**Kick-off: compact ball screw linear actuator, sold without a motor**

Our dealers are asked for a short, stiff axis for inspection and assembly machines. Builders now assemble guides, screw and bearings themselves and lose days aligning them. We will sell a ready-aligned ball screw linear actuator. The buyer bolts it down, adds a motor and fixes the load.

**Performance**
- Travel 69 mm, 6 mm per screw turn, up to 5,900 rpm.
- Payload 10 kg lying flat; 700 N of push from no more than 0.8 N m at the shaft.
- Static loads: 12,150 N pressing down on the load face, 1,760 N along the travel.
- Backlash under 0.02 mm, repeatability within 0.01 mm.
- A motor driven into the end of travel at full torque must do no damage.

**Size and mass**
- At most 250 long, 55 wide and 45 mm high; load face no higher than 30 mm; at most 1.2 kg.

**Interfaces**
- Machine base: four M4 cap screws, 25 x 80 mm.
- Load: four M4 screws, 25 x 30 mm.
- Motor adapter: 24 mm pilot, four M3 screws on a 33 mm circle, motor shaft reaching 25 mm past the mounting face.
- Coupling: 5 mm bore, 20 mm across, 25 mm long. Its clamp screws must be reachable with the motor on.
- Two M2.5 screws for the buyer's cover.

**Use**
- Indoors, 0 to 40 °C, light dust. Greased without dismantling. Sensors, and a brake for upright use, are the buyer's.

We expect 5,000 a year. This is a premium component: accuracy comes first, but dealers compare prices, so cost still counts.

We turn, mill, harden, and grind flat and round surfaces, but cannot grind threads or formed tracks. Our suppliers cover rubber, sheet metal, plastics, castings, extrusions, forgings, wire, powder metal, plating, bearings and fasteners.

## Design

**What the numbers ask for**

At 5,900 rpm and 6 mm a turn the load moves at 590 mm/s. To reach that and stop again within 69 mm takes at least 0.59²/0.069 = 5 m/s², so 10 kg needs only about 50 N. The 700 N is for pressing. At 90% efficiency it takes 700 x 0.006/(2π x 0.9) = 0.74 N m of the 0.8 N m allowed, before the drag of seals, guide and bearings, and the full 0.8 N m gives 754 N. The hard requirement is 12,150 N of static load in a section 55 wide with the load face under 30 high.

**Fitting guide and screw into 55 mm**

The obvious layout is two miniature guides with a screw between them. Their blocks are about 20 mm wide each, which leaves 15 mm of the 55. A separate nut for an 8 mm screw is about 16 mm across, so it doesn't fit.

I turn the guide inside out. A steel U channel is both frame and track, and one steel block runs inside it on four rows of balls. The rail is 50 wide and 21 high, with a 35 mm channel, 7.5 mm walls and a 6 mm floor. The screw runs through the block, 16 mm above the base. A flanged nut bolted to the block would add length, and each millimetre of carriage costs one of travel, so I cut the nut's groove straight into the block. The price is that one piece must get both the guide tracks and the nut right.

Each row has 25 balls of 2.381 mm between block and rail, bearing at 45 degrees. The two lower rows take a downward load. The block's tracks are eased at both ends so that balls enter gently, and the end balls carry nothing. That leaves 12,150/(46 x 0.707) = 374 N a ball at best. On a flat track that gives about 8,700 MPa, against a static limit near 4,200. The tracks must therefore be round grooves. At 2.5 mm diameter I estimate 3,900 MPa, about 7% under the limit, and it has to be tested. The balls set the block's length of 59.4 mm and, to keep the travel, the rail's 162. With 20 a row both would be 12 mm shorter, but each ball would take 477 N and reach 4,200 MPa or slightly more, with nothing in hand.

The same load pushes each wall outward with 6,075 N, 5.7 mm above the middle of the floor. Beside a base screw's counterbore, counting only the block's length, bending and tension come to about 130 MPa. Even doubled at the 0.5 mm inner corner, that is below the 370 MPa or so at which normalised C55 yields.

**Hard grooves without a form grinder**

Rail and shaft are bought already hardened, and their grooves are cut afterwards, in the hard skin, so no quench can move them. The block can't be made that way because it needs threads and a deep internal groove. It is forged from 16MnCr5, cut soft, carburised and polished. Polishing doesn't correct form, so the block keeps whatever the quench does to its 59.4 mm. We choose ball gauges to suit each set, but that removes only the average error. Some blocks will run tight or rough and be scrapped.

**The screw and its ball return**

The screw is 8 mm outside and 6.78 at the root. Taken as pinned over the 122 mm from the bearings to the nut at full travel, it buckles at about 14 kN. Whirling over its 168 mm span starts near 25,000 rpm. The weakest section that carries torque is the 4.9 mm thread relief: 35 MPa at 0.8 N m.

Forty-three balls of 1.588 mm fill 2.5 turns. Deflectors that return the balls after each turn would have to bring them back 6 mm within part of a turn. A tube over the screw does it with one crossing. The half turn puts its legs on opposite sides of the screw, and they lean 12.8 degrees to follow the groove. Tube and clamp stay below the four pads that carry the load.

**Holding the screw**

A matched pair of 6 x 16 x 5 angular contact bearings at the motor end takes thrust both ways. A 5 x 11 x 5 bearing at the far end floats by 0.8 mm, so length errors can't load the screw. A retainer with four M2 screws bears on the pair's outer rings, which stand 0.8 proud of the housing. At 0.25 N m each screw gives 0.25/(0.2 x 0.002) = 625 N, so 2.5 kN in all. That stays above 1,760 N. The inner rings are clamped by a collar and an M6 x 0.75 lock nut. At 2 N m the nut gives about 1.7 kN, slightly less than the full static thrust, which is a weak spot. It needs more than 2.1 N m, and the new torque must be settled before release.

**Room for the coupling**

The screw's drive end stops 31 mm behind the rail. With the motor shaft's 25 mm and a 4 mm gap, the motor face comes at 60 mm. The housing is open at the top, so a key reaches the coupling's clamp screws. It is also open low at the sides, where its own screws go in, and holes in the motor plate let a key through to them.

Milling this housing from solid would turn most of the bar into chips. Pressure die casting suits thin, even walls, and the motor plate is 11.5 mm thick. I use gravity dies for both housings, in A356, and machine faces and bores after painting.

**Ends of the carriage**

Moulded acetal end caps turn the balls round and spread the grease. They are made in one pattern; a nipple goes in the motor end and a plug in the other. Stamped spring strips hold the guide balls in when the block is off the rail. Nitrile seals on steel plates wipe the tracks, and acetal strips cover the gaps between block and walls.

The nipple stands 6.5 mm past the seal, more than the 6 mm bumper. The motor housing therefore carries its bumper on a 6.4 mm boss, which leaves the nipple 5.9 mm from the flange at the stop.

**Building and servicing it**

Caps, retainers and seals go on the block first, then the guide balls, the screw, its balls, the return tube and its clamp. The bearing pair is fixed in the motor housing. Block and screw slide into the rail, and the motor housing follows. Each housing has 0.2 mm of play on its screws, so the block is run to that end and the nut centres the bearing before they are tightened. A deep 13 mm socket reaches the lock nut through the motor pilot, against a 7 mm spanner on the shaft's far end. The far bumper, bearing and housing follow, and the label goes on last. There are no cables; motor, sensors and, for upright use, a brake are the buyer's.

**Check against the brief**

- Travel: met at nominal sizes only, and missed if the lengths add up short. The carriage is 74.6 over its seals; 162 less a 6.4 boss, two 6 mm bumpers and the carriage leaves 69.0. That is from bumper to bumper, with nothing over for tolerances or overrun; the longer rail called for below must add both.
- Lead: met, 6 mm. Speed: to be tested at 5,900 rpm.
- 700 N from 0.8 N m: not shown. The 0.74 N m rests on a guessed 90% efficiency and leaves 0.06 N m for drag; both to be measured before release.
- 10 kg payload: met, with 98 N of weight against 12,150 N, and 50 N of push needed against 700 N.
- 12,150 N down: not shown. If the balls share the load evenly, it gives about 3,900 MPa against a limit near 4,200; how unevenly they share it must be worked out, then tested.
- 1,760 N along: open. It equals the bearing pair's static rating and is slightly more than the lock nut's clamp, so the nut must be tightened further; then to be tested.
- Backlash and repeatability: to be tested. Balls are picked for 0.005 to 0.015 mm of backlash. With unground grooves, running accuracy and life are unproven too.
- End stops: missed at full speed. I expect about 1 mm of give at 754 N, to be tested. That is a slow push; at full speed the 10 kg alone carries 1.7 J, over four times what that millimetre absorbs. Before release both bumpers need more stroke, enough for this energy, the motor's spin and its push, and the rail more length to hold them; that changes the overhang allowed below. Still to be worked out are the heaviest rotor a buyer may fit, the bumpers' length and section for it, and how they clear the nipple and the screw as they bulge. The model still has the 6 mm bumpers.
- Size: met as drawn, 232 long, 50.1 wide over the label and 38.5 high, load face at 26, against 250, 55, 45 and 30. Both bumpers and the allowance for travel must share the 18 mm left up to 250; whether they fit is still to be checked. Mass: met as drawn, about 1.13 kg against 1.2. All 18 mm as rail and screw would add 0.08 kg and take it to the limit or slightly past it; the housings must then lose the excess.
- Base, load, motor, coupling and cover interfaces: met, with M4 patterns of 25 x 80 and 25 x 30 mm, a 24 H8 pilot, four M3 on 33 mm, room 24.4 across and 27.5 long for the coupling, and two M2.5. A load plate may overhang the block by less than 19 mm towards the motor, or it hits the housing when the bumper gives.
- Light dust and 0 to 40 °C: sealed at ends and sides; both to be tested. Greasing: met, through the nipple, once the block is run clear of the motor housing, which leaves up to 75 mm in front of the nipple.
- Cost at 5,000 a year: not costed. The scrap rate of blocks is the main unknown, and a trial batch must show it before release.

design.py (build123d, millimetres) builds the pieces and their assembly, and ends with product, the parts list, where each made piece names the folder of its shop programs. Its other words: bodies: what moves as one, the first standing still; joins: how the copies of a body hold; joints: a tree, each at 0 in the pose drawn; stops: copies that meet at the end of a range; couples: gears, screws, belts and cables; order: each copy with the way it comes from, and how far; show: about six seconds of the product at work; stands: false if it is held, hung or bolted down; mounted: what a wall, door or bench holds; part_of: the larger machine; carries: the load of its use; yearly: how many are made in a year; spec: the ratings, loads, sizes and flows of such a product; lead: screwed in along its way; drives: what moves each axis; tools: tool points with their payload; tolerances: datums, sizes and fits that matter, by piece. Part 1 of 2:

FILE: design.py
"""Ball screw actuator in a steel U rail: 50 wide, 26 high at the block, 6 mm lead, 69 mm of travel, sold without a motor.

x runs across the rail, y along it away from the motor, z up from the rail's base.
"""
import functools
import math

from build123d import *

AXIS_Z = 16                                    # screw axis above the base
BLOCK_Y = 56                                   # middle of the block, from the rail's motor end
DRAFT = 1                                      # gravity die castings
MOULD_DRAFT = 0.6                              # mouldings
CAST_STOCK = 1                                 # on the machined faces of the castings
LEAD_IN = 0.3
M2, M25, M3, M4 = 2, 2.5, 3, 4
M2_CLEAR, M3_CLEAR, M4_CLEAR = 2.2, 3.4, 4.5
TAP_DRILL = {M2: 1.6, M25: 2.05, M3: 2.5, M4: 3.3}
PITCH = {M2: 0.4, M25: 0.45, M3: 0.5, M4: 0.7}
DRILL_POINT = 140

# Rail
RAIL_L, RAIL_W, RAIL_H = 162, 50, 21
CHANNEL_W, FLOOR_T, FLOOR_R = 35, 6, 0.5
RAIL_BEVEL, RAIL_EDGE = 2, 0.5
DATUM_LINE_Z, DATUM_LINE_W, DATUM_LINE_DEPTH = 7.5, 0.8, 0.3   # the line that marks the reference side
BASE_HOLE_X, BASE_HOLE_PITCH = 12.5, 80
BASE_CBORE_D, BASE_CBORE_DEPTH = 8, 4          # for ISO 4762 M4 heads
BOLT_X, BOLT_Z = 21.25, (6.5, 17.5)            # housing screws
BOLT_THREAD, BOLT_DRILL = 7, 8.5               # depths in the rail's ends
WASHER_D, WASHER_BORE, WASHER_T = 5.6, 3.1, 1  # DIN 7980, under the housing screws
LABEL_L, LABEL_H, LABEL_T, LABEL_R, LABEL_Y, LABEL_Z = 82, 6.5, 0.1, 0.5, 108, 11.8

# Guide: two rows of balls in each flank, bearing at 45 degrees
GUIDE_BALL = 2.381                             # 3/32 inch
ROW_X, ROW_Z = 17.25, (9.5, 15.5)
RACE_D = 2.5
RACE_SHIFT = (RACE_D - GUIDE_BALL) / 2 * math.cos(math.radians(45))   # of each groove's centre: the ball touches both without play
CROWN, CROWN_L, ENTRY, ENTRY_L = 0.02, 4, 0.15, 0.6   # relief at the ends of the block's raceways, and their lead-in
# With no form wheel, the rail's grooves are milled in its hard skin; the block's are cut soft, carburised and polished
RELIEF_X, RELIEF_H = 19.1, 5.6                 # room for the ball retainer in the rail
TURN_R, RETURN_D = 2.4, 2.6
BALLS_IN_ROW, BALLS_IN_TURN = 25, 2
ROW_MID = sum(ROW_Z) / 2
TURN_X, RETURN_X = ROW_X - TURN_R, ROW_X - 2 * TURN_R

# Block
BLOCK_L, BLOCK_TOP_W, BLOCK_TOP = 59.4, 31, 26
BLOCK_BOTTOM, SHOULDER_Z, BLOCK_EDGE = 6.8, 21.1, 0.6
CROSS_W, PAD_H, PAD_EDGE = 16, 1, 0.4          # the two channels that part the four pads
TABLE_X, TABLE_Y, SPARE_X, SPARE_CSK = 12.5, 15, 12, 5.6
TABLE_THREAD, TABLE_DRILL, SPARE_THREAD, SPARE_DRILL = 6.5, 7.7, 5, 6.5   # depths
POCKET_W, POCKET_L, POCKET_R, POCKET_Z = 13.6, 29, 5, 22.7
NUT_BORE, NUT_L, NUT_RELIEF = 8.8, 26, 10.5
CAP_SCREW_X, CAP_SCREW_THREAD, CAP_SCREW_DRILL = 9.5, 4.2, 5.2
PEG_X, PEG_Z, PEG_D, PEG_L, PEG_HOLE = 11, 19, 2, 2, 2.5
PEG_PRESS = 0.08                               # the pegs hold each end cap until its screws are in
DECK_Z = BLOCK_TOP - PAD_H

# Ball screw, right hand
SCREW_D, LEAD = 8, 6
BALL_CIRCLE, SCREW_BALL, TURNS = 8.4, 1.588, 2.5
ARCH_R, ARCH_RISE, ARCH_SHIFT = 0.86, 0.05, 0.025   # gothic arch in the axial plane, bearing at about 45 degrees
BALLS_IN_NUT, BALLS_IN_TUBE = 43, 16
SPANNER_AF, SPANNER_L = 7, 5                   # flats inside the far bumper, held while the lock nut is tightened
CIRCUIT_L = TURNS * LEAD
LEAD_ANGLE = math.degrees(math.atan(LEAD / (math.pi * BALL_CIRCLE)))
GROOVE_PHASE = (BLOCK_Y - CIRCUIT_L / 2) % LEAD

# Return tube and its clamp
TUBE_D, TUBE_BORE, TUBE_BEND, TUBE_SLOT = 2.4, 1.8, 3.6, 2.5
LEG_X, LEG_Y = BALL_CIRCLE / 2 - ARCH_RISE, CIRCUIT_L / 2      # the feet continue the nut's groove
TONGUE_GAP, TONGUE_TIP, SADDLE_GAP = 0.1, 1.45, 0.25           # to the groove; tip above the screw's axis; to the lands
BED_D, BED_X, BED_Y, BED_Z = 3, 3.9, 8.2, 22.9                 # room for the tube's bow in the block
BED_END_D, BED_END_Z = 3.2, 18
CLAMP_W, CLAMP_L, CLAMP_T, CLAMP_R = 12, 27, 2, 4.5
CLAMP_SCREW_X, CLAMP_SCREW_Y, CLAMP_CBORE_D, CLAMP_CBORE_DEPTH = 1.9, 10.2, 3.7, 1.3
CLAMP_SLOT_X, CLAMP_SLOT_W, CLAMP_SLOT_L, CLAMP_LEDGE_X, CLAMP_RECESS = -4.3, 1.3, 9, 4.4, 0.7

# End caps, ball retainers and seals
CAP_T, CAP_W, CAP_TOP, CAP_BORE = 6, 34.2, 24.8, 9
CAP_FLOOR = 1.7                                # under the core-outs
CAP_CORES = [(0, 9, 20, 2), (0, 22.7, 11, 1.8), (-10.9, 18.7, 9.4, 1.8), (10.9, 18.7, 9.4, 1.8),
             (-8.1, 16.6, 3.8, 2.8), (8.1, 16.6, 3.8, 2.8)]    # x, z, width, height
SCOOP_D, SCOOP_START = 2.3, 1.5                # lips that reach into the rail's grooves
GUIDE_R, GUIDE_L = 1.4, 9.6
GATE_WELL_D, GATE_WELL_DEPTH = 1.4, 0.6        # keeps the gate's stub off the block
GREASE_R, GREASE_FEED_Z, GREASE_DEPTH = 6.3, 23.7, 0.6         # ring round the screw, and the lane to its top
GREASE_W, GREASE_FEED_W, GREASE_UPPER_W, GREASE_SCREW_W = 1, 0.8, 0.6, 0.5
NIPPLE_X, NIPPLE_Z = 8.5, 22
NIPPLE_AF, NIPPLE_HEX, NIPPLE_NECK, NIPPLE_HEAD, NIPPLE_L = 4, 2.5, 2.6, 3.4, 7.5
NIPPLE_THREAD, NIPPLE_BORE, PLUG_L = 4.5, 1, 6
STRIP_T, STRIP_W, STRIP_X, STRIP_BEND, TAB_W = 0.3, 5, 18.5, 1.2, 3.6
TAB_END_X, TAB_R, TAB_PIN_X, TAB_PIN_D = 11.8, 0.4, 13.6, 1.6   # each tab hooks on a pin of the end cap
TAB_FLOAT = 0.35                               # either way in its bed, so that no error in length bows the strip
PLATE_T, PLATE_R, PLATE_INSET, SEAL_T, SEAL_HEAD_HOLE = 0.6, 0.4, 0.2, 1, 4.4
SEAL_GAP = 0.1                                 # to the channel and to the screw
SEAL_NIPPLE_NOTCH, SEAL_SQUEEZE = 5.4, 0.2     # the lips stand 1.8 off their plate
SIDE_SEAL_X, SIDE_SEAL_T, SIDE_SEAL_R = 20, 1, 1.2
EAR_Y, EAR_L, HOOK_X, HOOK_H = 1.5, 1.3, 12.4, 2.2
MOULDED_PLAY = 0.1
CAP_FACE = BLOCK_L / 2 + CAP_T
TAB_FACE, TAB_HOLE = CAP_FACE - TAB_FLOAT, TAB_PIN_D + MOULDED_PLAY
TAB_BED_W, TAB_BED_DEPTH = TAB_W + MOULDED_PLAY, STRIP_T + 2 * TAB_FLOAT
CARRIAGE_L = 2 * (CAP_FACE + PLATE_T + SEAL_T)

# Motor housing
HOUSING_W, HOUSING_L, HOUSING_BOTTOM, HOUSING_TOP, HOUSING_R = 48, 60, 0.5, 38.5, 1.2
FLANGE_T, FLANGE_TOP, STEP_Y = 10, 35.5, -11
MOTOR_PLATE_T, BEAM_Z, WINDOW_W = 11.5, 29, 31
TROUGH_R, TROUGH_INSIDE_R = 14.8, 12.2         # under the coupling
BEARING_WALL_Y, SPOT_D = -14, 23.8
SEAT_X, SEAT_TOP, SEAT_R = 18.2, 21.5, 3       # flats under the housing screws' heads
PILOT_D, MOTOR_PCD = 24, 33                    # motor face: pilot 24 H8, 4 x M3 on PCD 33
KEY_HOLE_D = 3.5                               # a key reaches the housing's screws through these
COVER_X, COVER_Y, COVER_CSK = 12, -4.5, 3.6    # for the buyer's cover
MOTOR_THREAD, MOTOR_DRILL, COVER_THREAD, COVER_DRILL = 6, 7.5, 5, 6.2   # depths
BOSS_D, BOSS_L = 17.4, 6.4
BOSS_NOSE_D, BOSS_NOSE_L = 15.4, 3             # the nipple passes it when the bumper gives
MOTOR_CORE_D, BOSS_CORE_D = 22, 9              # cored holes

# End housing
END_T, END_EAR_T, END_MIDDLE_W, END_TOP = 10, 6, 35.4, 23.5
END_SEAT_DEPTH, END_LIP_D = 8.8, 8             # the support bearing floats 0.8 from the lip, of which the lengths' tolerances take 0.55

# Bearings, shaft ends and bumpers
FIXED_BORE, FIXED_D, FIXED_W, FIXED_Y = 6, 16, 5, -3
FIXED_INNER_D, FIXED_OUTER_BORE = 9.4, 9.6
SUPPORT_BORE, SUPPORT_D, SUPPORT_W, SUPPORT_Y, SUPPORT_INNER_D = 5, 11, 5, 165, 6.9   # bearing 685
RETAINER_D, RETAINER_T, RETAINER_BORE, RETAINER_PCD = 23.6, 2.5, 12, 19.8
RETAINER_GAP, RETAINER_THREAD = 0.8, 6                   # the pair may be 0.5 narrow and its seat 0.1 deep
COLLAR_D, COLLAR_L = 8.8, 3
LOCK_D, LOCK_AF, LOCK_T, LOCK_PITCH = 14.5, 13, 5, 0.75  # M6 x 0.75; a deep 13 socket reaches the hexagon through the pilot
SET_SCREW_L, SET_TIP_D, SET_TIP_L = 3, 1.5, 0.8          # its brass tip spares the thread
THREAD_RELIEF_D, THREAD_RELIEF_W, THREAD_L = 4.9, 1.2, 5.6
DRIVE_D, DRIVE_L = 5, 10                                 # 5 h7, for a clamping coupling
CLIP_GROOVE_D, CLIP_T, CLIP_D, SHAFT_TIP = 3.2, 0.6, 7, 171.8   # DIN 6799
CENTRE_D = 1.6
BUMPER_D, BUMPER_L, BUMPER_BORE = 15, 6, 9
SPIGOT_L, BARB_H, BARB_Y = 2.5, 0.4, 1.2                 # the barb snaps into a groove in either housing
BARB_GROOVE_D, BARB_GROOVE_W = 12, 1.5
SLIP = 0.03
FIXED_END = FIXED_Y - 2 * FIXED_W
LOCK_Y = FIXED_END - COLLAR_L
DRIVE_Y = LOCK_Y - LOCK_T
SPOT_Y = FIXED_END + RETAINER_GAP
TRAVEL = (BOSS_L + BUMPER_L + CARRIAGE_L / 2 - BLOCK_Y, RAIL_L - BUMPER_L - CARRIAGE_L / 2 - BLOCK_Y)

SIDES = (-1, 1)
ON_FLOOR = (Align.CENTER, Align.CENTER, Align.MIN)
BASE_HOLES = [(s * BASE_HOLE_X, RAIL_L / 2 + e * BASE_HOLE_PITCH / 2) for e in SIDES for s in SIDES]
BOLTS = [(s * BOLT_X, z) for s in SIDES for z in BOLT_Z]
TABLE_HOLES = [(s * TABLE_X, e * TABLE_Y) for e in SIDES for s in SIDES]
SPARE_HOLES = [(s * SPARE_X, 0) for s in SIDES]
CLAMP_SCREWS = [(s * CLAMP_SCREW_X, s * CLAMP_SCREW_Y) for s in SIDES]
LEGS = [(-s * LEG_X, s * LEG_Y) for s in SIDES]
BED_ENDS = [(-s * BED_X, s * BED_Y) for s in SIDES]
RETURNS = [(s * RETURN_X, z) for s in SIDES for z in ROW_Z]
CAP_SCREWS = [(s * CAP_SCREW_X, ROW_MID) for s in SIDES]
PEGS = [(s * PEG_X, PEG_Z) for s in SIDES]
COVER_HOLES = [(s * COVER_X, COVER_Y) for s in SIDES]
RAIL_RACES = [(ROW_X - RACE_SHIFT, z - s * RACE_SHIFT) for s, z in zip(SIDES, ROW_Z)]
BLOCK_RACES = [(ROW_X + RACE_SHIFT, z + s * RACE_SHIFT) for s, z in zip(SIDES, ROW_Z)]


def four_on_circle(pcd, z=AXIS_Z):
    half = pcd / 2 * math.cos(math.radians(45))
    return [(s * half, z + e * half) for e in SIDES for s in SIDES]


def lean(height, angle=DRAFT):
    return height * math.tan(math.radians(angle))


def across(y):
    """The plane square to the rail at y: its sketch reads (x, z), and it looks toward the motor."""
    return Plane.XZ.offset(-y)


def mouths(y, way, spots):
    """Places (x, z) on a face at y that looks along way * y."""
    return [Location((x, y, z), (-90 * way, 0, 0)) for x, z in spots]


def both_sides(half):
    return half + [(-x, z) for x, z in reversed(half)]


def blind_hole(drill, depth, thread=0, thread_depth=0, mouth=0):
    """What a drill, a tap and a countersink take out, down from z = 0."""
    wide = thread or drill
    steps = [(mouth / 2, 0), (wide / 2, (wide - mouth) / 2)] if mouth else [(wide / 2, 0)]
    if thread:
        steps += [(thread / 2, -thread_depth), (drill / 2, -thread_depth)]
    return turned([(0, 0), *steps, (drill / 2, -depth), (0, -depth - lean(drill / 2, 90 - DRILL_POINT / 2))])


def tapped_hole(size, thread_depth, depth, mouth=0):
    return blind_hole(TAP_DRILL[size], depth, size, thread_depth, mouth)


def turned(profile):
    """A solid of revolution about z from (radius, z) corners."""
    with BuildPart(mode=Mode.PRIVATE) as body:
        with BuildSketch(Plane.XZ):
            Polygon(*profile, align=None)
        revolve(axis=Axis.Z)
    return body.part


def groove_turn(side, gap=0):
    """One turn of the gothic arch groove about z: side 1 in the shaft, -1 in the nut; with a gap, what may reach into it."""
    radius = ARCH_R - gap
    middle, depth = BALL_CIRCLE / 2 + side * ARCH_RISE, math.sqrt(radius ** 2 - ARCH_SHIFT ** 2)
    with BuildPart(mode=Mode.PRIVATE) as turn:
        with BuildLine() as path:
            Helix(LEAD, LEAD, BALL_CIRCLE / 2)
        with BuildSketch(Plane.XZ):
            with BuildLine():
                for flank in SIDES:
                    ThreePointArc((middle - depth, 0), (middle, flank * (radius - ARCH_SHIFT)), (middle + depth, 0))
            make_face()
        sweep(path=path.line, is_frenet=True)
    return turn.part


def on_leg(side, z):
    """The point at height z on the line of the return tube's near (-1) or far (1) leg, a tangent to the balls' helix."""
    return Vector(-side * LEG_X, side * (LEG_Y + lean(z - AXIS_Z, LEAD_ANGLE)), z)


def tube_path(down_to):
    """The return tube's centre line, from the near leg over the screw to the far one."""
    with BuildLine(mode=Mode.PRIVATE) as path:
        FilletPolyline(on_leg(-1, down_to), on_leg(-1, POCKET_Z), on_leg(1, POCKET_Z), on_leg(1, down_to), radius=TUBE_BEND)
    return path.wire()


def tube_body(path, d, bore=0):
    with BuildPart(mode=Mode.PRIVATE) as tube:
        with BuildSketch(Plane(path @ 0, z_dir=path % 0)):
            Circle(d / 2)
            if bore:
                Circle(bore / 2, mode=Mode.SUBTRACT)
        sweep(path=path)
    return tube.part


BED_SPAN = math.hypot(BED_X, BED_Y)
BED_PLANE = Plane((0, 0, 0), x_dir=(-BED_X, BED_Y, 0), z_dir=(BED_Y, BED_X, 0))
# Along a raceway of the block: y, and how far the groove is eased back from the ball
RACE_EASING = [(-BLOCK_L / 2, ENTRY), (ENTRY_L - BLOCK_L / 2, CROWN), (CROWN_L - BLOCK_L / 2, 0)]
RACE_EASING += [(-y, eased) for y, eased in reversed(RACE_EASING)]


def race_centre(x, z, eased):
    """The centre of the block's groove at (x, z), moved back along its line of contact."""
    back = eased * math.cos(math.radians(45))
    return x - math.copysign(back, x), z - math.copysign(back, z - ROW_MID)


def raceway_recess():
    """The two grooves in each wall of the rail, with the relief between them."""
    with BuildSketch(mode=Mode.PRIVATE) as recess:
        Polygon(*both_sides([(RELIEF_X, ROW_MID - RELIEF_H / 2), (RELIEF_X, ROW_MID + RELIEF_H / 2)]), align=None)
        with Locations(*both_sides(RAIL_RACES)):
            Circle(RACE_D / 2)
    return recess.sketch


def carriage_outline(width, top, inset=0, bottom=BLOCK_BOTTOM):
    """Corners (x, z) of the section that block, end caps and seals share."""
    flank, neck, low, shoulder = width / 2 - inset, BLOCK_TOP_W / 2 - inset, bottom + inset, SHOULDER_Z - inset
    return both_sides([(flank - BLOCK_EDGE, low), (flank, low + BLOCK_EDGE), (flank, shoulder), (neck, shoulder), (neck, top - inset)])


def make_rail():
    half, wall = RAIL_W / 2, CHANNEL_W / 2
    with BuildPart() as rail:
        with BuildSketch(across(0)) as section:
            Polygon(*both_sides([(half - RAIL_EDGE, 0), (half, RAIL_EDGE), (half, RAIL_H - RAIL_BEVEL), (half - RAIL_BEVEL, RAIL_H),
                                 (wall + LEAD_IN, RAIL_H), (wall, RAIL_H - LEAD_IN), (wall, FLOOR_T)]), align=None)
            fillet(section.vertices().filter_by(lambda v: abs(v.Y - FLOOR_T) < 0.01), FLOOR_R)
            add(raceway_recess(), mode=Mode.SUBTRACT)
            with Locations((-half, DATUM_LINE_Z)):
                Rectangle(2 * DATUM_LINE_DEPTH, DATUM_LINE_W, mode=Mode.SUBTRACT)
        extrude(amount=-RAIL_L)
        with Locations(*[(x, y, FLOOR_T) for x, y in BASE_HOLES]):
            CounterBoreHole(M4_CLEAR / 2, BASE_CBORE_D / 2, BASE_CBORE_DEPTH)
        for y, way in ((0, -1), (RAIL_L, 1)):
            with Locations(*mouths(y, way, BOLTS)):
                add(tapped_hole(M3, BOLT_THREAD, BOLT_DRILL), mode=Mode.SUBTRACT)
    return rail.part


def make_label():
    with BuildPart() as label:
        with BuildSketch():
            RectangleRounded(LABEL_H, LABEL_L, LABEL_R)
        extrude(amount=LABEL_T)
    return label.part


def make_block():
    pad_w, pad_l = (BLOCK_TOP_W - CROSS_W) / 2, (BLOCK_L - CROSS_W) / 2
    with BuildPart() as block:
        with BuildSketch(across(0)):
            Polygon(*carriage_outline(2 * ROW_X, DECK_Z), align=None)
            with Locations(*RETURNS):
                Circle(RETURN_D / 2, mode=Mode.SUBTRACT)
            with Locations((0, AXIS_Z)):
                Circle(NUT_BORE / 2, mode=Mode.SUBTRACT)
        extrude(amount=BLOCK_L / 2, both=True)
        # Raceways, crowned at both ends so that the balls take up their load gently
        for x, z in both_sides(BLOCK_RACES):
            for y, eased in RACE_EASING:
                with BuildSketch(across(y)):
                    with Locations(race_centre(x, z, eased)):
                        Circle(RACE_D / 2)
            loft(ruled=True, mode=Mode.SUBTRACT)
        # Four pads carry the load
        with BuildSketch(Plane.XY.offset(DECK_Z)):
            with GridLocations(CROSS_W + pad_w, CROSS_W + pad_l, 2, 2):
                Rectangle(pad_w, pad_l)
        extrude(amount=PAD_H)
        chamfer(block.edges().group_by(Axis.Z)[-1], PAD_EDGE)
        with Locations(*[(x, y, BLOCK_TOP) for x, y in TABLE_HOLES]):
            add(tapped_hole(M4, TABLE_THREAD, TABLE_DRILL), mode=Mode.SUBTRACT)
        with Locations(*[(x, y, DECK_Z) for x, y in SPARE_HOLES]):
            add(tapped_hole(M3, SPARE_THREAD, SPARE_DRILL, SPARE_CSK), mode=Mode.SUBTRACT)
        # Pocket for the tube clamp
        with BuildSketch(Plane.XY.offset(POCKET_Z)):
            RectangleRounded(POCKET_W, POCKET_L, POCKET_R)
        extrude(amount=DECK_Z - POCKET_Z, mode=Mode.SUBTRACT)
        rim = block.edges().filter_by(lambda e: abs(e.center().Z - DECK_Z) < 0.01 and abs(e.center().X) < CROSS_W / 2 - 0.5
                                      and abs(e.center().Y) < POCKET_L / 2 + 0.5)
        chamfer(rim, PAD_EDGE)
        # Both ends: relief for the nut's groove, end cap screws and pegs
        for way in SIDES:
            end = way * BLOCK_L / 2
            with BuildSketch(across(end)):
                with Locations((0, AXIS_Z)):
                    Circle(NUT_RELIEF / 2)
            extrude(amount=way * (BLOCK_L - NUT_L) / 2, mode=Mode.SUBTRACT)
            with Locations(*mouths(end, way, CAP_SCREWS)):
                add(tapped_hole(M2, CAP_SCREW_THREAD, CAP_SCREW_DRILL), mode=Mode.SUBTRACT)
            with Locations(*mouths(end, way, PEGS)):
                add(blind_hole(PEG_D, PEG_HOLE, mouth=PEG_D + 2 * LEAD_IN), mode=Mode.SUBTRACT)
        # Ball groove of the nut; turned in fine steps and polished, not ground
        turn = groove_turn(-1)
        for k in range(-2, 4):
            with Locations(*mouths(k * LEAD - CIRCUIT_L / 2, 1, [(0, AXIS_Z)])):
                add(turn, mode=Mode.SUBTRACT)
        # Bed of the return tube's bow
        with Locations(*[(x, y, POCKET_Z) for x, y in BED_ENDS]):
            Hole(BED_END_D / 2, POCKET_Z - BED_END_Z)
        with BuildLine(BED_PLANE, mode=Mode.PRIVATE) as bow:
            FilletPolyline((-BED_SPAN, BED_END_Z + 1), (-BED_SPAN, BED_Z), (BED_SPAN, BED_Z), (BED_SPAN, BED_END_Z + 1), radius=TUBE_BEND)
        add(tube_body(bow.wire(), BED_D), mode=Mode.SUBTRACT)
        with BuildSketch(BED_PLANE):
            with Locations((0, BED_Z - TUBE_BEND)):
                Rectangle(2 * BED_SPAN, TUBE_BEND, align=(Align.CENTER, Align.MIN))
                SlotOverall(2 * BED_SPAN, 2 * TUBE_BEND, mode=Mode.SUBTRACT)
        extrude(amount=BED_D / 2, both=True, mode=Mode.SUBTRACT)
        # Seats of its feet: upright inside, so that it drops in, and leaning with the leg outside
        for side in SIDES:
            for z in (AXIS_Z, POCKET_Z):
                with BuildSketch(Plane.XY.offset(z)):
                    length = lean(z - AXIS_Z, LEAD_ANGLE) + SLIP
                    with Locations((-side * LEG_X, side * (LEG_Y + length / 2))):
                        SlotCenterToCenter(length, TUBE_SLOT, rotation=90)
            loft(ruled=True, mode=Mode.SUBTRACT)
        with Locations(*[(x, y, POCKET_Z) for x, y in CLAMP_SCREWS]):
            Hole(M2 / 2, (POCKET_Z - AXIS_Z) * 0.6)
    return block.part


def make_screw_shaft():
    """Along z, which is the product's y."""
    c, tip, clip = LEAD_IN, DRIVE_Y - DRIVE_L, SUPPORT_Y + SUPPORT_W
    drive, fixed, land, support = DRIVE_D / 2, FIXED_BORE / 2, SCREW_D / 2, SUPPORT_BORE / 2
    relief, groove_end, centre = DRIVE_Y + THREAD_L, clip + CLIP_T + 0.05, lean(CENTRE_D / 2, 60)
    with BuildPart() as shaft:
        with BuildSketch(Plane.XZ):
            Polygon((0, tip + centre), (CENTRE_D / 2, tip), (drive - c, tip), (drive, tip + c),
                    (drive, DRIVE_Y), (fixed, DRIVE_Y + fixed - drive), (fixed, relief),
                    (THREAD_RELIEF_D / 2, relief), (THREAD_RELIEF_D / 2, relief + THREAD_RELIEF_W), (fixed, relief + THREAD_RELIEF_W),
                    (fixed, FIXED_Y), (land, FIXED_Y), (land, SUPPORT_Y - 2 * c), (land - 2 * c, SUPPORT_Y), (support, SUPPORT_Y),
                    (support, clip), (CLIP_GROOVE_D / 2, clip), (CLIP_GROOVE_D / 2, groove_end), (support, groove_end),
                    (support, SHAFT_TIP - c), (support - c, SHAFT_TIP), (CENTRE_D / 2, SHAFT_TIP), (0, SHAFT_TIP - centre), align=None)
        revolve(axis=Axis.Z)
        with BuildSketch(Plane.XY.offset(SUPPORT_Y)):
            Rectangle(2 * SCREW_D, 2 * SCREW_D)
            Rectangle(SPANNER_AF, 2 * SCREW_D, mode=Mode.SUBTRACT)
        extrude(amount=-SPANNER_L, mode=Mode.SUBTRACT)
        # Ball groove; turned in the bar's hard skin and polished, not ground
        turn = groove_turn(1)
        for k in range(-1, int(SUPPORT_Y / LEAD) + 1):
            with Locations((0, 0, GROOVE_PHASE + k * LEAD)):
                add(turn, mode=Mode.SUBTRACT)
    return shaft.part


def make_return_tube():
    """Each leg stands on the helix's tangent and is cut to the screw's form, which leaves a tapered tongue in the groove."""
    with BuildPart() as tube:
        add(tube_body(tube_path(AXIS_Z - 1), TUBE_D, TUBE_BORE))
        split(bisect_by=Plane.XY.offset(AXIS_Z))
        turn = groove_turn(1, TONGUE_GAP)
        for side, (_, y) in zip(SIDES, LEGS):
            with BuildPart(mode=Mode.SUBTRACT):
                with Locations(*mouths(y, 1, [(0, AXIS_Z)])):
                    Cylinder(SCREW_D / 2 + SADDLE_GAP, LEAD - 1)
                with Locations(Location((0, y - LEAD / 2, AXIS_Z), (-90, 0, 90 - 90 * side))):
                    add(turn, mode=Mode.SUBTRACT)
        # The tongues end in a small land
        with Locations((0, 0, AXIS_Z)):
            Box(BALL_CIRCLE - TUBE_BORE / 2, 2 * CIRCUIT_L, TONGUE_TIP, align=ON_FLOOR, mode=Mode.SUBTRACT)
    return tube.part


def make_tube_clamp():
    with BuildPart() as clamp:
        with BuildSketch():
            RectangleRounded(CLAMP_W, CLAMP_L, CLAMP_R)
        extrude(amount=CLAMP_T, taper=MOULD_DRAFT)
        with BuildSketch(Plane.XY.offset(CLAMP_T)):
            with Locations((CLAMP_SLOT_X, 0)):
                SlotOverall(CLAMP_SLOT_L, CLAMP_SLOT_W, rotation=90)
            with Locations((CLAMP_LEDGE_X, 0)):
                Rectangle(CLAMP_W, CLAMP_L, align=(Align.MIN, Align.CENTER))
        extrude(amount=-CLAMP_RECESS, mode=Mode.SUBTRACT)
        with Locations(*[(x, y, CLAMP_T) for x, y in CLAMP_SCREWS]):
            CounterBoreHole(M2_CLEAR / 2, CLAMP_CBORE_D / 2, CLAMP_CBORE_DEPTH)
        with Locations((0, 0, -POCKET_Z)):
            add(tube_body(tube_path(AXIS_Z), TUBE_D), mode=Mode.SUBTRACT)
    return clamp.part


def hook_section(play=0):
    """Corners (x, z) of the side seal's ear, which hooks into the end cap."""
    inner, outer, low, high = HOOK_X - play, HOOK_X + SIDE_SEAL_T + play, SHOULDER_Z, SHOULDER_Z + SIDE_SEAL_T + play
    top, edge = SHOULDER_Z + HOOK_H + play, BLOCK_TOP_W / 2 + MOULDED_PLAY
    return [(inner, low), (edge, low), (edge, high), (outer, high), (outer, top), (inner, top)]


def make_end_cap():
    """y = 0 lies on the block; the balls turn round in four channels."""
    with BuildPart() as cap:
        with BuildSketch(across(CAP_T)):
            Polygon(*carriage_outline(CAP_W, CAP_TOP), align=None)
        extrude(amount=CAP_T, taper=MOULD_DRAFT)
        with BuildSketch(across(CAP_T)):
            with Locations(*both_sides(RAIL_RACES)):
                Circle(SCOOP_D / 2)
        extrude(amount=CAP_T - SCOOP_START, taper=MOULD_DRAFT)
        with BuildSketch(across(0)):
            with Locations(*PEGS):
                Circle((PEG_D + PEG_PRESS) / 2)
        extrude(amount=PEG_L)
        chamfer(cap.edges().group_by(Axis.Y)[0], LEAD_IN)
        # Ball channels, and the seats of the turn guides
        with BuildPart(mode=Mode.PRIVATE) as channel:
            Torus(TURN_R, RETURN_D / 2)
            Cylinder(TURN_R, RETURN_D)
        with Locations(*[(s * TURN_X, 0, z) for s in SIDES for z in ROW_Z]):
            add(channel.part, mode=Mode.SUBTRACT)
        with Locations(*[(s * TURN_X, 0, ROW_MID) for s in SIDES]):
            Cylinder(GUIDE_R, GUIDE_L + MOULDED_PLAY, mode=Mode.SUBTRACT)
        # Grease enters a ring at its top, so both sides get the same; the upper rows' branches are narrower, as they are nearer
        with BuildSketch(across(0)):
            for half, mode in ((GREASE_R + GREASE_W / 2, Mode.ADD), (GREASE_R - GREASE_W / 2, Mode.SUBTRACT)):
                with Locations((0, AXIS_Z)):
                    Circle(half, mode=mode)
                    Rectangle(2 * half, AXIS_Z - ROW_Z[0], align=(Align.CENTER, Align.MAX), mode=mode)
            with Locations((0, ROW_Z[0])):
                Rectangle(2 * RETURN_X, GREASE_W)
                Rectangle(GREASE_SCREW_W, AXIS_Z - ROW_Z[0], align=(Align.CENTER, Align.MIN))
            with Locations(*both_sides([((GREASE_R + RETURN_X) / 2, ROW_Z[1])])):
                Rectangle(RETURN_X - GREASE_R, GREASE_UPPER_W)
            with Locations((NIPPLE_X / 2, GREASE_FEED_Z)):
                Rectangle(NIPPLE_X + GREASE_W, GREASE_FEED_W)
            with Locations((0, GREASE_FEED_Z), (NIPPLE_X, GREASE_FEED_Z)):
                Rectangle(GREASE_W, GREASE_FEED_Z - AXIS_Z - GREASE_R, align=(Align.CENTER, Align.MAX))
        extrude(amount=-GREASE_DEPTH, mode=Mode.SUBTRACT)
        # A side seal's ear enters by a window and slides on into the slot behind it
        with BuildSketch(across(0)):
            Polygon(*hook_section(MOULDED_PLAY), align=None)
            mirror(about=Plane.YZ)
        extrude(amount=-EAR_Y - EAR_L - MOULDED_PLAY, mode=Mode.SUBTRACT)
        with BuildSketch(across(0)):
            with Locations((HOOK_X, SHOULDER_Z)):
                Rectangle(ROW_X - HOOK_X, HOOK_H + MOULDED_PLAY, align=Align.MIN)
            mirror(about=Plane.YZ)
        extrude(amount=-EAR_Y, mode=Mode.SUBTRACT)
        # Outer face: core-outs, and the beds of the ball retainers' tabs with a pin in each
        with BuildSketch(across(CAP_T)):
            for x, z, width, height in CAP_CORES:
                with Locations((x, z)):
                    Rectangle(width, height)
        extrude(amount=CAP_T - CAP_FLOOR, taper=MOULD_DRAFT, mode=Mode.SUBTRACT)
        with BuildSketch(across(CAP_T)):
            with Locations(*[(s * (TAB_END_X + STRIP_X) / 2, ROW_MID) for s in SIDES]):
                Rectangle(STRIP_X - TAB_END_X + 4 * MOULDED_PLAY, TAB_BED_W)
            with Locations(*[(s * TAB_PIN_X, ROW_MID) for s in SIDES]):
                Circle(TAB_PIN_D / 2, mode=Mode.SUBTRACT)
        extrude(amount=TAB_BED_DEPTH, mode=Mode.SUBTRACT)
        with BuildSketch(across(0)):
            with Locations((0, AXIS_Z)):
                Circle(CAP_BORE / 2)
        extrude(amount=-CAP_T, taper=MOULD_DRAFT, mode=Mode.SUBTRACT)
        with Locations(*mouths(CAP_T, 1, CAP_SCREWS)):
            Hole(M2_CLEAR / 2, CAP_T)
        with Locations(*mouths(CAP_T, 1, [(NIPPLE_X, NIPPLE_Z)])):
            Hole(M3 / 2, CAP_T)
    return cap.part


def make_turn_guide():
    with BuildPart() as guide:
        Cylinder(GUIDE_R, GUIDE_L)
        with Locations(*[(0, 0, z - ROW_MID) for z in ROW_Z]):
            Torus(TURN_R, RETURN_D / 2, mode=Mode.SUBTRACT)
        split(bisect_by=Plane.XZ, keep=Keep.BOTTOM)
        with Locations(Plane.XZ):
            Hole(GATE_WELL_D / 2, GATE_WELL_DEPTH)
    return guide.part


def make_ball_retainer():
    """A strip between the two ball rows, with a square tab hooked loosely under each end seal."""
    reach = TAB_FACE - STRIP_T / 2
    back, straight = STRIP_X + STRIP_T / 2, TAB_FACE - STRIP_T - STRIP_BEND - 1
    with BuildPart() as strip:
        with BuildSketch():
            with BuildLine():
                FilletPolyline((TAB_END_X, -reach), (back, -reach), (back, reach), (TAB_END_X, reach), radius=STRIP_BEND + STRIP_T / 2)
                offset(amount=STRIP_T / 2)
            make_face()
        extrude(amount=TAB_W / 2, both=True)
        with BuildSketch(across(0)):
            with Locations((TAB_END_X, 0)):
                Rectangle(TAB_W, TAB_W)
                RectangleRounded(TAB_W, TAB_W, TAB_R, align=(Align.MIN, Align.CENTER), mode=Mode.SUBTRACT)
            with Locations((TAB_PIN_X, 0)):
                Circle(TAB_HOLE / 2)
        extrude(amount=CAP_FACE, both=True, mode=Mode.SUBTRACT)
        with BuildSketch(Plane.YZ.offset(STRIP_X)):
            Polygon(*both_sides([(straight - 1, -STRIP_W / 2), (straight, -TAB_W / 2), (straight, TAB_W / 2), (straight - 1, STRIP_W / 2)]), align=None)
        extrude(amount=STRIP_T)
    return strip.part


def make_seal_plate():
    with BuildPart() as plate:
        with BuildSketch() as outline:
            Polygon(*carriage_outline(CAP_W, CAP_TOP, PLATE_INSET), align=None)
            fillet(outline.vertices(), PLATE_R)
            with Locations((0, AXIS_Z)):
                Circle(CAP_BORE / 2, mode=Mode.SUBTRACT)
            with Locations(*CAP_SCREWS):
                Circle(M2_CLEAR / 2, mode=Mode.SUBTRACT)
            with Locations((-NIPPLE_X, NIPPLE_Z)):
                Circle(M3_CLEAR / 2, mode=Mode.SUBTRACT)
        extrude(amount=PLATE_T)
    return plate.part


def make_end_seal():
    """Nitrile on the seal plate: its lips press into the rail's grooves; elsewhere it follows channel and screw with a fine gap."""
    with BuildPart() as seal:
        with BuildSketch(Plane.XY.offset(PLATE_T)):
            Polygon(*carriage_outline(CHANNEL_W - 2 * SEAL_GAP, CAP_TOP, bottom=FLOOR_T + SEAL_GAP), align=None)
            with Locations(*both_sides(RAIL_RACES)):
                Circle(RACE_D / 2 + SEAL_SQUEEZE)
            with Locations((0, ROW_MID)):
                Rectangle(2 * (RELIEF_X - SEAL_GAP), RELIEF_H - 2 * SEAL_GAP)
            with Locations((0, AXIS_Z)):
                Circle(SCREW_D / 2 + SEAL_GAP, mode=Mode.SUBTRACT)
            with Locations(*CAP_SCREWS):
                Circle(SEAL_HEAD_HOLE / 2, mode=Mode.SUBTRACT)
            with Locations((-NIPPLE_X, NIPPLE_Z + SEAL_NIPPLE_NOTCH / 2)):
                SlotCenterToCenter(SEAL_NIPPLE_NOTCH, SEAL_NIPPLE_NOTCH, rotation=90, mode=Mode.SUBTRACT)
        extrude(amount=SEAL_T)
        # A rib in the bore wipes the screw's groove
        with Locations(Location((0, AXIS_Z, -((CAP_FACE + CIRCUIT_L / 2) % LEAD)), (0, 0, 180))):
            add(groove_turn(1, SEAL_GAP))
        split(bisect_by=Plane.XY.offset(PLATE_T))
        split(bisect_by=Plane.XY.offset(PLATE_T + SEAL_T), keep=Keep.BOTTOM)
    return seal.part


def make_side_seal():
    """Covers the gap between block and rail from above."""
    inner = BLOCK_TOP_W / 2 + MOULDED_PLAY
    with BuildPart() as seal:
        with BuildSketch(Plane.XY.offset(SHOULDER_Z)) as strip:
            with Locations((inner, 0)):
                Rectangle(SIDE_SEAL_X - inner, CARRIAGE_L, align=(Align.MIN, Align.CENTER))
            fillet(strip.vertices().group_by(Axis.X)[-1], SIDE_SEAL_R)
        extrude(amount=SIDE_SEAL_T)
        for way in SIDES:
            with BuildSketch(across(way * (BLOCK_L / 2 + EAR_Y))):
                Polygon(*hook_section(), align=None)
            extrude(amount=-way * EAR_L)
    return seal.part


def housing_section(top):
    """The motor housing's outline, drafted both ways from the parting line."""
    half, low = HOUSING_W / 2, HOUSING_BOTTOM - CAST_STOCK
    with BuildSketch(mode=Mode.PRIVATE) as section:
        Polygon(*both_sides([(half - lean(BEAM_Z - low), low), (half, BEAM_Z), (half - lean(top - BEAM_Z), top)]), align=None)
        fillet(section.vertices().group_by(Axis.Y)[-1], HOUSING_R)
    return section.sketch


def housing_window():
    """The room for the coupling: open at the top, a half round trough below."""
    near, far, high = MOTOR_PLATE_T - HOUSING_L, BEARING_WALL_Y, HOUSING_TOP + 1
    with BuildPart(mode=Mode.PRIVATE) as between_walls:
        with BuildSketch(Plane.YZ):
            Polygon((near + lean(high), 0), (far - lean(high), 0), (far, FLANGE_TOP), (0, FLANGE_TOP), (0, high), (near, high), align=None)
        extrude(amount=HOUSING_W, both=True)
    with BuildPart(mode=Mode.PRIVATE) as window:
        with BuildSketch(across(0)):
            with Locations((0, AXIS_Z)):
                Circle(TROUGH_INSIDE_R)
        extrude(amount=HOUSING_L)
        add(between_walls.part, mode=Mode.INTERSECT)
        fillet(window.edges().filter_by(lambda e: e.is_closed), HOUSING_R / 2)
        with BuildSketch(across(0)):
            Polygon(*both_sides([(TROUGH_R, AXIS_Z), (WINDOW_W / 2, BEAM_Z), (WINDOW_W / 2 + lean(high - BEAM_Z, 2 * DRAFT), high)]), align=None)
        extrude(amount=HOUSING_L)
        add(between_walls.part, mode=Mode.INTERSECT)
    return window.part


@functools.cache
def motor_casting():
    """As it leaves the die: parted under the two beams, with a slide at each end."""
    low, stock = HOUSING_BOTTOM - CAST_STOCK, CAST_STOCK
    near, far = MOTOR_PLATE_T - HOUSING_L, -FLANGE_T - lean(BEAM_Z) - stock / 2
    with BuildPart(mode=Mode.PRIVATE) as casting:
        extrude(across(stock) * housing_section(HOUSING_TOP), amount=HOUSING_L + 2 * stock)
        # The beams step down to the flange
        split(bisect_by=Plane((0, STEP_Y, FLANGE_TOP), z_dir=(0, 1, lean(1, 3 * DRAFT))), keep=Keep.BOTTOM)
        extrude(across(stock) * housing_section(FLANGE_TOP), amount=HOUSING_L + 2 * stock)
        # The sides are open under the beams
        with BuildPart(mode=Mode.SUBTRACT):
            with BuildSketch(Plane.YZ) as opening:
                Polygon((near - lean(BEAM_Z - low), low), (far + lean(BEAM_Z - low), low), (far, BEAM_Z), (near, BEAM_Z), align=None)
                fillet(opening.vertices().group_by(Axis.Y)[-1], HOUSING_R)
            extrude(amount=HOUSING_W, both=True)
            with BuildSketch(across(0)):
                with Locations((0, AXIS_Z)):
                    Circle(TROUGH_R)
                Polygon(*both_sides([(TROUGH_R, AXIS_Z), (WINDOW_W / 2, BEAM_Z), (WINDOW_W / 2, HOUSING_TOP)]), align=None)
            extrude(amount=HOUSING_L, mode=Mode.SUBTRACT)
        add(housing_window(), mode=Mode.SUBTRACT)
        with BuildSketch(across(stock)):
            with Locations((0, AXIS_Z)):
                Circle(BOSS_D / 2 + stock)
        extrude(amount=-BOSS_L, taper=DRAFT)
        for y, d, depth in ((-HOUSING_L - stock, MOTOR_CORE_D, -MOTOR_PLATE_T - 3 * stock), (BOSS_L + stock, BOSS_CORE_D, BOSS_L - BEARING_WALL_Y + 3 * stock)):
            with BuildSketch(across(y)):
                with Locations((0, AXIS_Z)):
                    Circle(d / 2)
            extrude(amount=depth, taper=3 * DRAFT, mode=Mode.SUBTRACT)
    return casting.part


def make_motor_housing():
    centre = [(0, AXIS_Z)]
    with BuildPart() as housing:
        add(motor_casting())
        # Underside, and the flats under the screw heads
        split(bisect_by=Plane.XY.offset(HOUSING_BOTTOM))
        with BuildSketch():
            with Locations(*[(s * (SEAT_X + HOUSING_W / 4), -FLANGE_T - SEAT_R) for s in SIDES]):
                SlotCenterToCenter(HOUSING_W / 2, 2 * SEAT_R)
        extrude(amount=SEAT_TOP, mode=Mode.SUBTRACT)
        # Rail face, with the boss for the bumper
        with BuildSketch(across(0)):
            Rectangle(2 * HOUSING_W, 4 * HOUSING_TOP)
            with Locations(*centre):
                Circle(BOSS_D / 2, mode=Mode.SUBTRACT)
        extrude(amount=-2 * BOSS_L, mode=Mode.SUBTRACT)
        split(bisect_by=across(BOSS_L))
        with BuildSketch(across(BOSS_L)):
            with Locations(*centre):
                Circle(BOSS_D)
                Circle(BOSS_NOSE_D / 2, mode=Mode.SUBTRACT)
        extrude(amount=BOSS_NOSE_L, mode=Mode.SUBTRACT)
        with Locations(*mouths(BOSS_L - BARB_Y, -1, centre)):
            Cylinder(BARB_GROOVE_D / 2, BARB_GROOVE_W, align=ON_FLOOR, mode=Mode.SUBTRACT)
        with Locations(*mouths(0, 1, BOLTS)):
            Hole(M3_CLEAR / 2, FLANGE_T + 1)
        with Locations(*mouths(0, 1, four_on_circle(RETAINER_PCD))):
            CounterBoreHole(M2 / 2, M2_CLEAR / 2, -SPOT_Y - RETAINER_THREAD, -SPOT_Y + 1)
        # Motor face, pilot and bearing seat
        split(bisect_by=across(-HOUSING_L), keep=Keep.BOTTOM)
        c, pilot, seat, spigot = LEAD_IN, PILOT_D / 2, FIXED_D / 2, SUPPORT_D / 2
        pilot_end = MOTOR_PLATE_T - HOUSING_L + 1
        with Locations(*mouths(0, 1, centre)):
            add(turned([(0, -HOUSING_L), (pilot + c, -HOUSING_L), (pilot, c - HOUSING_L), (pilot, pilot_end), (SPOT_D / 2, pilot_end),
                        (SPOT_D / 2, SPOT_Y), (seat + c, SPOT_Y), (seat, SPOT_Y + c), (seat, FIXED_Y), (spigot, FIXED_Y),
                        (spigot, BOSS_L - c), (spigot + c, BOSS_L), (0, BOSS_L)]), mode=Mode.SUBTRACT)
        with Locations(*mouths(-HOUSING_L, -1, four_on_circle(MOTOR_PCD))):
            add(tapped_hole(M3, MOTOR_THREAD, MOTOR_DRILL, M3 + 2 * LEAD_IN), mode=Mode.SUBTRACT)
        with Locations(*mouths(-HOUSING_L, -1, BOLTS)):
            Hole(KEY_HOLE_D / 2, MOTOR_PLATE_T + 1)
        with Locations(*[(x, y, FLANGE_TOP) for x, y in COVER_HOLES]):
            add(tapped_hole(M25, COVER_THREAD, COVER_DRILL, COVER_CSK), mode=Mode.SUBTRACT)
    return housing.part


@functools.cache
def end_casting():
    """As it leaves the die, which parts at the rail face."""
    middle, height = (END_TOP + HOUSING_BOTTOM) / 2, END_TOP - HOUSING_BOTTOM
    with BuildPart(mode=Mode.PRIVATE) as casting:
        with BuildSketch(across(-CAST_STOCK)):
            with Locations((0, middle)):
                RectangleRounded(HOUSING_W, height, HOUSING_R)
        extrude(amount=-END_T - CAST_STOCK, taper=DRAFT)
        with BuildSketch() as ears:
            Polygon((END_MIDDLE_W / 2 + lean(END_T - END_EAR_T), END_EAR_T), (HOUSING_W, END_EAR_T), (HOUSING_W, END_T), (END_MIDDLE_W / 2, END_T), align=None)
            fillet(ears.vertices().group_by(Axis.Y)[0].sort_by(Axis.X)[0], HOUSING_R / 2)
            mirror(about=Plane.YZ)
        extrude(amount=END_TOP, mode=Mode.SUBTRACT)
        with Locations(*mouths(-CAST_STOCK, 1, [(0, AXIS_Z)])):
            Cone(END_LIP_D / 2 + lean(END_T + CAST_STOCK, 3 * DRAFT), END_LIP_D / 2, END_T + CAST_STOCK, align=ON_FLOOR, mode=Mode.SUBTRACT)
    return casting.part


def make_end_housing():
    c, seat = LEAD_IN, SUPPORT_D / 2
    with BuildPart() as housing:
        add(end_casting())
        split(bisect_by=across(0), keep=Keep.BOTTOM)
        with Locations(*mouths(0, 1, [(0, AXIS_Z)])):
            add(turned([(0, 0), (seat + c, 0), (seat, c), (seat, END_SEAT_DEPTH), (0, END_SEAT_DEPTH)]), mode=Mode.SUBTRACT)
        with Locations(*mouths(BARB_Y, 1, [(0, AXIS_Z)])):
            Cylinder(BARB_GROOVE_D / 2, BARB_GROOVE_W, align=ON_FLOOR, mode=Mode.SUBTRACT)
        with Locations(*mouths(0, -1, BOLTS)):
            Hole(M3_CLEAR / 2, END_T)
    return housing.part


def make_bumper():
    bore, spigot, barb = BUMPER_BORE / 2, SUPPORT_D / 2, SUPPORT_D / 2 + BARB_H
    with BuildPart() as bumper:
        with BuildSketch(Plane.XZ) as section:
            Polygon((bore, -SPIGOT_L), (spigot - MOULDED_PLAY, -SPIGOT_L), (barb, -BARB_Y - BARB_H), (spigot, -BARB_Y), (spigot, 0),
                    (BUMPER_D / 2, 0), (BUMPER_D / 2 - lean(BUMPER_L), BUMPER_L), (bore + lean(BUMPER_L + SPIGOT_L), BUMPER_L), align=None)
            fillet(section.vertices().group_by(Axis.Y)[-1], 0.5)
        revolve(axis=Axis.Z)
    return bumper.part


def make_bearing_retainer():
    """Centred by its rim, it bears on the outer rings, which stand proud of their seat."""
    c, bore, rim = LEAD_IN, RETAINER_BORE / 2, RETAINER_D / 2
    with BuildPart() as retainer:
        with BuildSketch(Plane.XZ):
            Polygon((bore, -RETAINER_T), (rim, -RETAINER_T), (rim, -c), (rim - c, 0), (bore, 0), align=None)
        revolve(axis=Axis.Z)
        with Locations(*four_on_circle(RETAINER_PCD, 0)):
            Hole(M2_CLEAR / 2)
    return retainer.part


def make_collar():
    c, bore = LEAD_IN, FIXED_BORE / 2
    with BuildPart() as collar:
        with BuildSketch(Plane.XZ):
            Polygon((bore + c, 0), (COLLAR_D / 2, 0), (COLLAR_D / 2, COLLAR_L), (bore + c, COLLAR_L), (bore + SLIP, COLLAR_L - c), (bore + SLIP, c), align=None)
        revolve(axis=Axis.Z)
    return collar.part


def make_lock_nut():
    with BuildPart() as nut:
        Cylinder(LOCK_D / 2, LOCK_T, align=ON_FLOOR)
        chamfer(nut.edges().group_by(Axis.Z)[-1], LEAD_IN)
        with BuildSketch():
            RegularPolygon(LOCK_AF / 2, 6, major_radius=False)
        extrude(amount=LOCK_T, mode=Mode.INTERSECT)
        Hole(FIXED_BORE / 2)
        with BuildSketch(Plane.XZ):
            with Locations((0, LOCK_T / 2)):
                Circle(M3 / 2)
        extrude(amount=LOCK_AF / 2, mode=Mode.SUBTRACT)
    return nut.part


# Bought parts
def make_ball(d):
    with BuildPart() as ball:
        Sphere(d / 2)
    return ball.part


def make_ring(bore, d, width, broken):
    """A bearing ring, without its balls and shields; broken is the diameter whose edges are chamfered."""
    with BuildPart() as ring:
        Cylinder(d / 2, width, align=ON_FLOOR)
        Hole(bore / 2)
        chamfer(ring.edges().filter_by(GeomType.CIRCLE).filter_by(lambda e: abs(2 * e.radius - broken) < 0.01), 0.2)
    return ring.part


def make_cap_screw(d, length, head, key):
    with BuildPart() as screw:
        Cylinder(head / 2, d, align=ON_FLOOR)
        chamfer(screw.edges().group_by(Axis.Z)[-1], d / 12)
        extrude(Face(Wire.make_circle(d / 2)), amount=-length)
        chamfer(screw.edges().group_by(Axis.Z)[0], d / 8)
        with BuildSketch(Plane.XY.offset(d)):
            RegularPolygon(key / 2, 6, major_radius=False)
        extrude(amount=-0.55 * d, mode=Mode.SUBTRACT)
    return screw.part

def make_pan_screw(d, length, head, height):
    with BuildPart() as screw:
        Cylinder(head / 2, height, align=ON_FLOOR)
        fillet(screw.edges().group_by(Axis.Z)[-1], height / 2)
        extrude(Face(Wire.make_circle(d / 2)), amount=-length)
        chamfer(screw.edges().group_by(Axis.Z)[0], d / 8)
        with BuildSketch(Plane.XY.offset(height)):
            Rectangle(d, d / 4)
            Rectangle(d / 4, d)
        extrude(amount=-0.6 * height, mode=Mode.SUBTRACT)
    return screw.part


def make_set_screw(d, length):
    with BuildPart() as screw:
        extrude(Face(Wire.make_circle(d / 2)), amount=-length)
        chamfer(screw.edges().group_by(Axis.Z)[0], d / 8)
        with BuildSketch():
            RegularPolygon(d / 4, 6, major_radius=False)
        extrude(amount=-0.4 * d, mode=Mode.SUBTRACT)
    return screw.part


def make_tipped_screw():
    with BuildPart() as screw:
        add(make_set_screw(M3, SET_SCREW_L))
        with BuildSketch(Plane.XY.offset(-SET_SCREW_L)):
            Circle(SET_TIP_D / 2)
        extrude(amount=-SET_TIP_L)
    return screw.part


def make_washer():
    """A split spring washer, pressed flat."""
    with BuildPart() as washer:
        with BuildSketch():
            Circle(WASHER_D / 2)
            Circle(WASHER_BORE / 2, mode=Mode.SUBTRACT)
            Rectangle(WASHER_T / 4, WASHER_D, align=(Align.CENTER, Align.MIN), mode=Mode.SUBTRACT)
        extrude(amount=WASHER_T)
    return washer.part


def make_clip():
    with BuildPart() as clip:
        with BuildSketch():
            Circle(CLIP_D / 2)
            Circle(CLIP_GROOVE_D / 2, mode=Mode.SUBTRACT)
            Rectangle(CLIP_D, 0.85 * CLIP_GROOVE_D, align=(Align.MIN, Align.CENTER), mode=Mode.SUBTRACT)
        extrude(amount=CLIP_T)
    return clip.part


def make_grease_nipple():
    with BuildPart() as nipple:
        with BuildSketch():
            RegularPolygon(NIPPLE_AF / 2, 6, major_radius=False)
        extrude(amount=NIPPLE_HEX)
        neck, head = NIPPLE_NECK / 2, NIPPLE_HEAD / 2
        add(turned([(0, -NIPPLE_THREAD), (M3 / 2, -NIPPLE_THREAD), (M3 / 2, NIPPLE_HEX), (neck, NIPPLE_HEX), (neck, NIPPLE_HEX + 1),
                    (head, NIPPLE_HEX + 1.6), (head, NIPPLE_L - 1), (neck - 0.3, NIPPLE_L), (0, NIPPLE_L)]))
        Hole(NIPPLE_BORE / 2)
    return nipple.part


# Where the balls lie, from the middle of the block
def circuit(x, z):
    """The places of one guide circuit: the loaded row at x, the far turn, the return hole and the near turn."""
    side = math.copysign(1, x)
    row = [BLOCK_L * (k / (BALLS_IN_ROW - 1) - 0.5) for k in range(BALLS_IN_ROW)]
    angles = [math.pi * (k + 1) / (BALLS_IN_TURN + 1) for k in range(BALLS_IN_TURN)]
    half = [(TURN_R, y) for y in row] + [(TURN_R * math.cos(a), BLOCK_L / 2 + TURN_R * math.sin(a)) for a in angles]
    return [Vector(side * (TURN_X + way * u), way * y, z) for way in (1, -1) for u, y in half]


def nut_balls():
    r, along = BALL_CIRCLE / 2, [CIRCUIT_L * k / (BALLS_IN_NUT - 1) for k in range(BALLS_IN_NUT)]
    return [Vector(r * math.cos(math.tau * y / LEAD), y - CIRCUIT_L / 2, AXIS_Z - r * math.sin(math.tau * y / LEAD)) for y in along]


def tube_balls():
    path = tube_path(AXIS_Z)
    return [path @ ((k + 1) / (BALLS_IN_TUBE + 1)) for k in range(BALLS_IN_TUBE)]


ROWS = [(s * ROW_X, z) for s in SIDES for z in ROW_Z]
GUIDE_BALLS = [place for row in ROWS for place in circuit(*row)]
SCREW_BALLS = nut_balls() + tube_balls()

if __name__ == "__main__":
    def on_axis(y, way=1):
        return mouths(y, way, [(0, AXIS_Z)])[0]

    at_block = Location((0, BLOCK_Y, 0))
    ends = [at_block * Location((0, 0, 0), (0, 0, angle)) for angle in (180, 0)]   # motor end, far end
    on_cap = Location((0, CAP_FACE, 0), (90, 180, 0))
    grease_port = mouths(CAP_FACE + PLATE_T, 1, [(NIPPLE_X, NIPPLE_Z)])[0]
    end_cap, turn_guide, retainer, side_seal = make_end_cap(), make_turn_guide(), make_ball_retainer(), make_side_seal()
    seal_plate, end_seal, bumper, washer = make_seal_plate(), make_end_seal(), make_bumper(), make_washer()
    guide_ball, screw_ball = make_ball(GUIDE_BALL), make_ball(SCREW_BALL)
    fixed_inner, fixed_outer = make_ring(FIXED_BORE, FIXED_INNER_D, FIXED_W, FIXED_BORE), make_ring(FIXED_OUTER_BORE, FIXED_D, FIXED_W, FIXED_D)
    motor_bolt, end_bolt, retainer_screw = make_cap_screw(M3, 16, 5.5, 2.5), make_cap_screw(M3, 12, 5.5, 2.5), make_cap_screw(M2, 8, 3.8, 1.5)
    cap_screw, clamp_screw = make_pan_screw(M2, 10, 4, 1.6), make_pan_screw(M2, 3, 3.5, 1.3)
    assembly = Compound(children=[
        Location() * make_rail(),  # Rail-1
        Location((-RAIL_W / 2, LABEL_Y, LABEL_Z), (0, -90, 0)) * make_label(),  # Label-1
        Location() * make_motor_housing(),  # Motor housing-1
        Location((0, RAIL_L, 0)) * make_end_housing(),  # End housing-1
        *[place * washer for place in mouths(-FLANGE_T, -1, BOLTS) + mouths(RAIL_L + END_EAR_T, 1, BOLTS)],  # Spring washer
        *[place * motor_bolt for place in mouths(-FLANGE_T - WASHER_T, -1, BOLTS)],  # Motor housing screw with thread lock
        *[place * end_bolt for place in mouths(RAIL_L + END_EAR_T + WASHER_T, 1, BOLTS)],  # End housing screw with thread lock
        *[place * bumper for place in (on_axis(BOSS_L), on_axis(RAIL_L, -1))],  # Bumper
        *[on_axis(FIXED_Y - k * FIXED_W) * fixed_outer for k in (1, 2)],  # Fixed bearing outer ring
        *[on_axis(FIXED_Y - k * FIXED_W) * fixed_inner for k in (1, 2)],  # Fixed bearing inner ring
        on_axis(FIXED_END) * make_bearing_retainer(),  # Bearing retainer-1
        *[place * retainer_screw for place in mouths(FIXED_END - RETAINER_T, -1, four_on_circle(RETAINER_PCD))],  # Retainer screw with thread lock
        on_axis(SUPPORT_Y) * make_ring(SUPPORT_INNER_D + 0.2, SUPPORT_D, SUPPORT_W, SUPPORT_D),  # Support bearing outer ring-1
        on_axis(SUPPORT_Y) * make_ring(SUPPORT_BORE, SUPPORT_INNER_D, SUPPORT_W, SUPPORT_BORE),  # Support bearing inner ring-1
        on_axis(0) * make_screw_shaft(),  # Ball screw shaft-1
        on_axis(SUPPORT_Y + SUPPORT_W) * make_clip(),  # Retaining ring-1
        on_axis(LOCK_Y) * make_collar(),  # Collar-1
        on_axis(DRIVE_Y) * make_lock_nut(),  # Lock nut-1
        Location((0, LOCK_Y - LOCK_T / 2, AXIS_Z + FIXED_BORE / 2 + SET_TIP_L + SET_SCREW_L)) * make_tipped_screw(),  # Set screw with thread lock-1
        at_block * make_block(),  # Block-1
        at_block * make_return_tube(),  # Return tube-1
        at_block * Location((0, 0, POCKET_Z)) * make_tube_clamp(),  # Tube clamp-1
        *[at_block * Location((x, y, POCKET_Z + CLAMP_T - CLAMP_CBORE_DEPTH)) * clamp_screw for x, y in CLAMP_SCREWS],  # Clamp screw with thread lock
        *[end * Location((0, BLOCK_L / 2, 0)) * end_cap for end in ends],  # End cap
        *[end * Location((s * TURN_X, BLOCK_L / 2, ROW_MID)) * turn_guide for end in ends for s in SIDES],  # Turn guide
        *[end * Location((0, 0, ROW_MID)) * retainer for end in ends],  # Ball retainer
        *[end * side_seal for end in ends],  # Side seal
        *[end * on_cap * seal_plate for end in ends],  # Seal plate
        *[end * on_cap * end_seal for end in ends],  # End seal
        *[end * place * cap_screw for end in ends for place in mouths(CAP_FACE + PLATE_T, 1, CAP_SCREWS)],  # End cap screw with thread lock
        ends[0] * grease_port * make_grease_nipple(),  # Grease nipple-1
        ends[1] * grease_port * make_set_screw(M3, PLUG_L),  # Grease plug-1
        *[at_block * Location(p) * guide_ball for p in GUIDE_BALLS],  # Guide ball
        *[at_block * Location(p) * screw_ball for p in SCREW_BALLS],  # Screw ball
    ])


def copies(name, count, first=1):
    return [f"{name}-{k}" for k in range(first, first + count)]


def made(folder, material, finish, **more):
    return {"folder": folder, "material": material, "finish": finish, **more}


def put(names, way=None, travel=0):
    names = [names] if isinstance(names, str) else names
    return {"put": names, "from": way, "travel": travel} if way else {"put": names}


UP, LEFT, RIGHT, NEAR, FAR = [0, 0, 1], [-1, 0, 0], [1, 0, 0], [0, -1, 0], [0, 1, 0]
ON_SCREW = [0, BLOCK_Y, AXIS_Z]


def moves(places):
    return [list(b - a) for a, b in zip(places, places[1:])]


def fill_nut():
    """The balls go in at the near leg's seat and are carried round by turning the screw."""
    drop = [[0, -lean(1, LEAD_ANGLE), 1], [0, -lean(1, LEAD_ANGLE), 1], [0, 0, 12]]
    steps = [{"put": [f"Screw ball-{k + 1}"], "path": [[0, -CIRCUIT_L * k / (BALLS_IN_NUT - 1), 0], *drop], "lead": LEAD, "at": ON_SCREW}
             for k in range(BALLS_IN_NUT - 1, 0, -1)]
    return steps + [{"put": ["Screw ball-1"], "path": drop}]


def fill_tube():
    """The balls are pushed along the tube from its near leg, and held in with grease."""
    path, steps = tube_path(AXIS_Z), []
    for k in range(BALLS_IN_TUBE, 0, -1):
        way = [path @ (j / 2 / (BALLS_IN_TUBE + 1)) for j in range(2 * k, -1, -1)]
        steps.append({"put": [f"Screw ball-{BALLS_IN_NUT + k}"], "path": moves(way + [on_leg(-1, AXIS_Z - 2)])})
    return steps
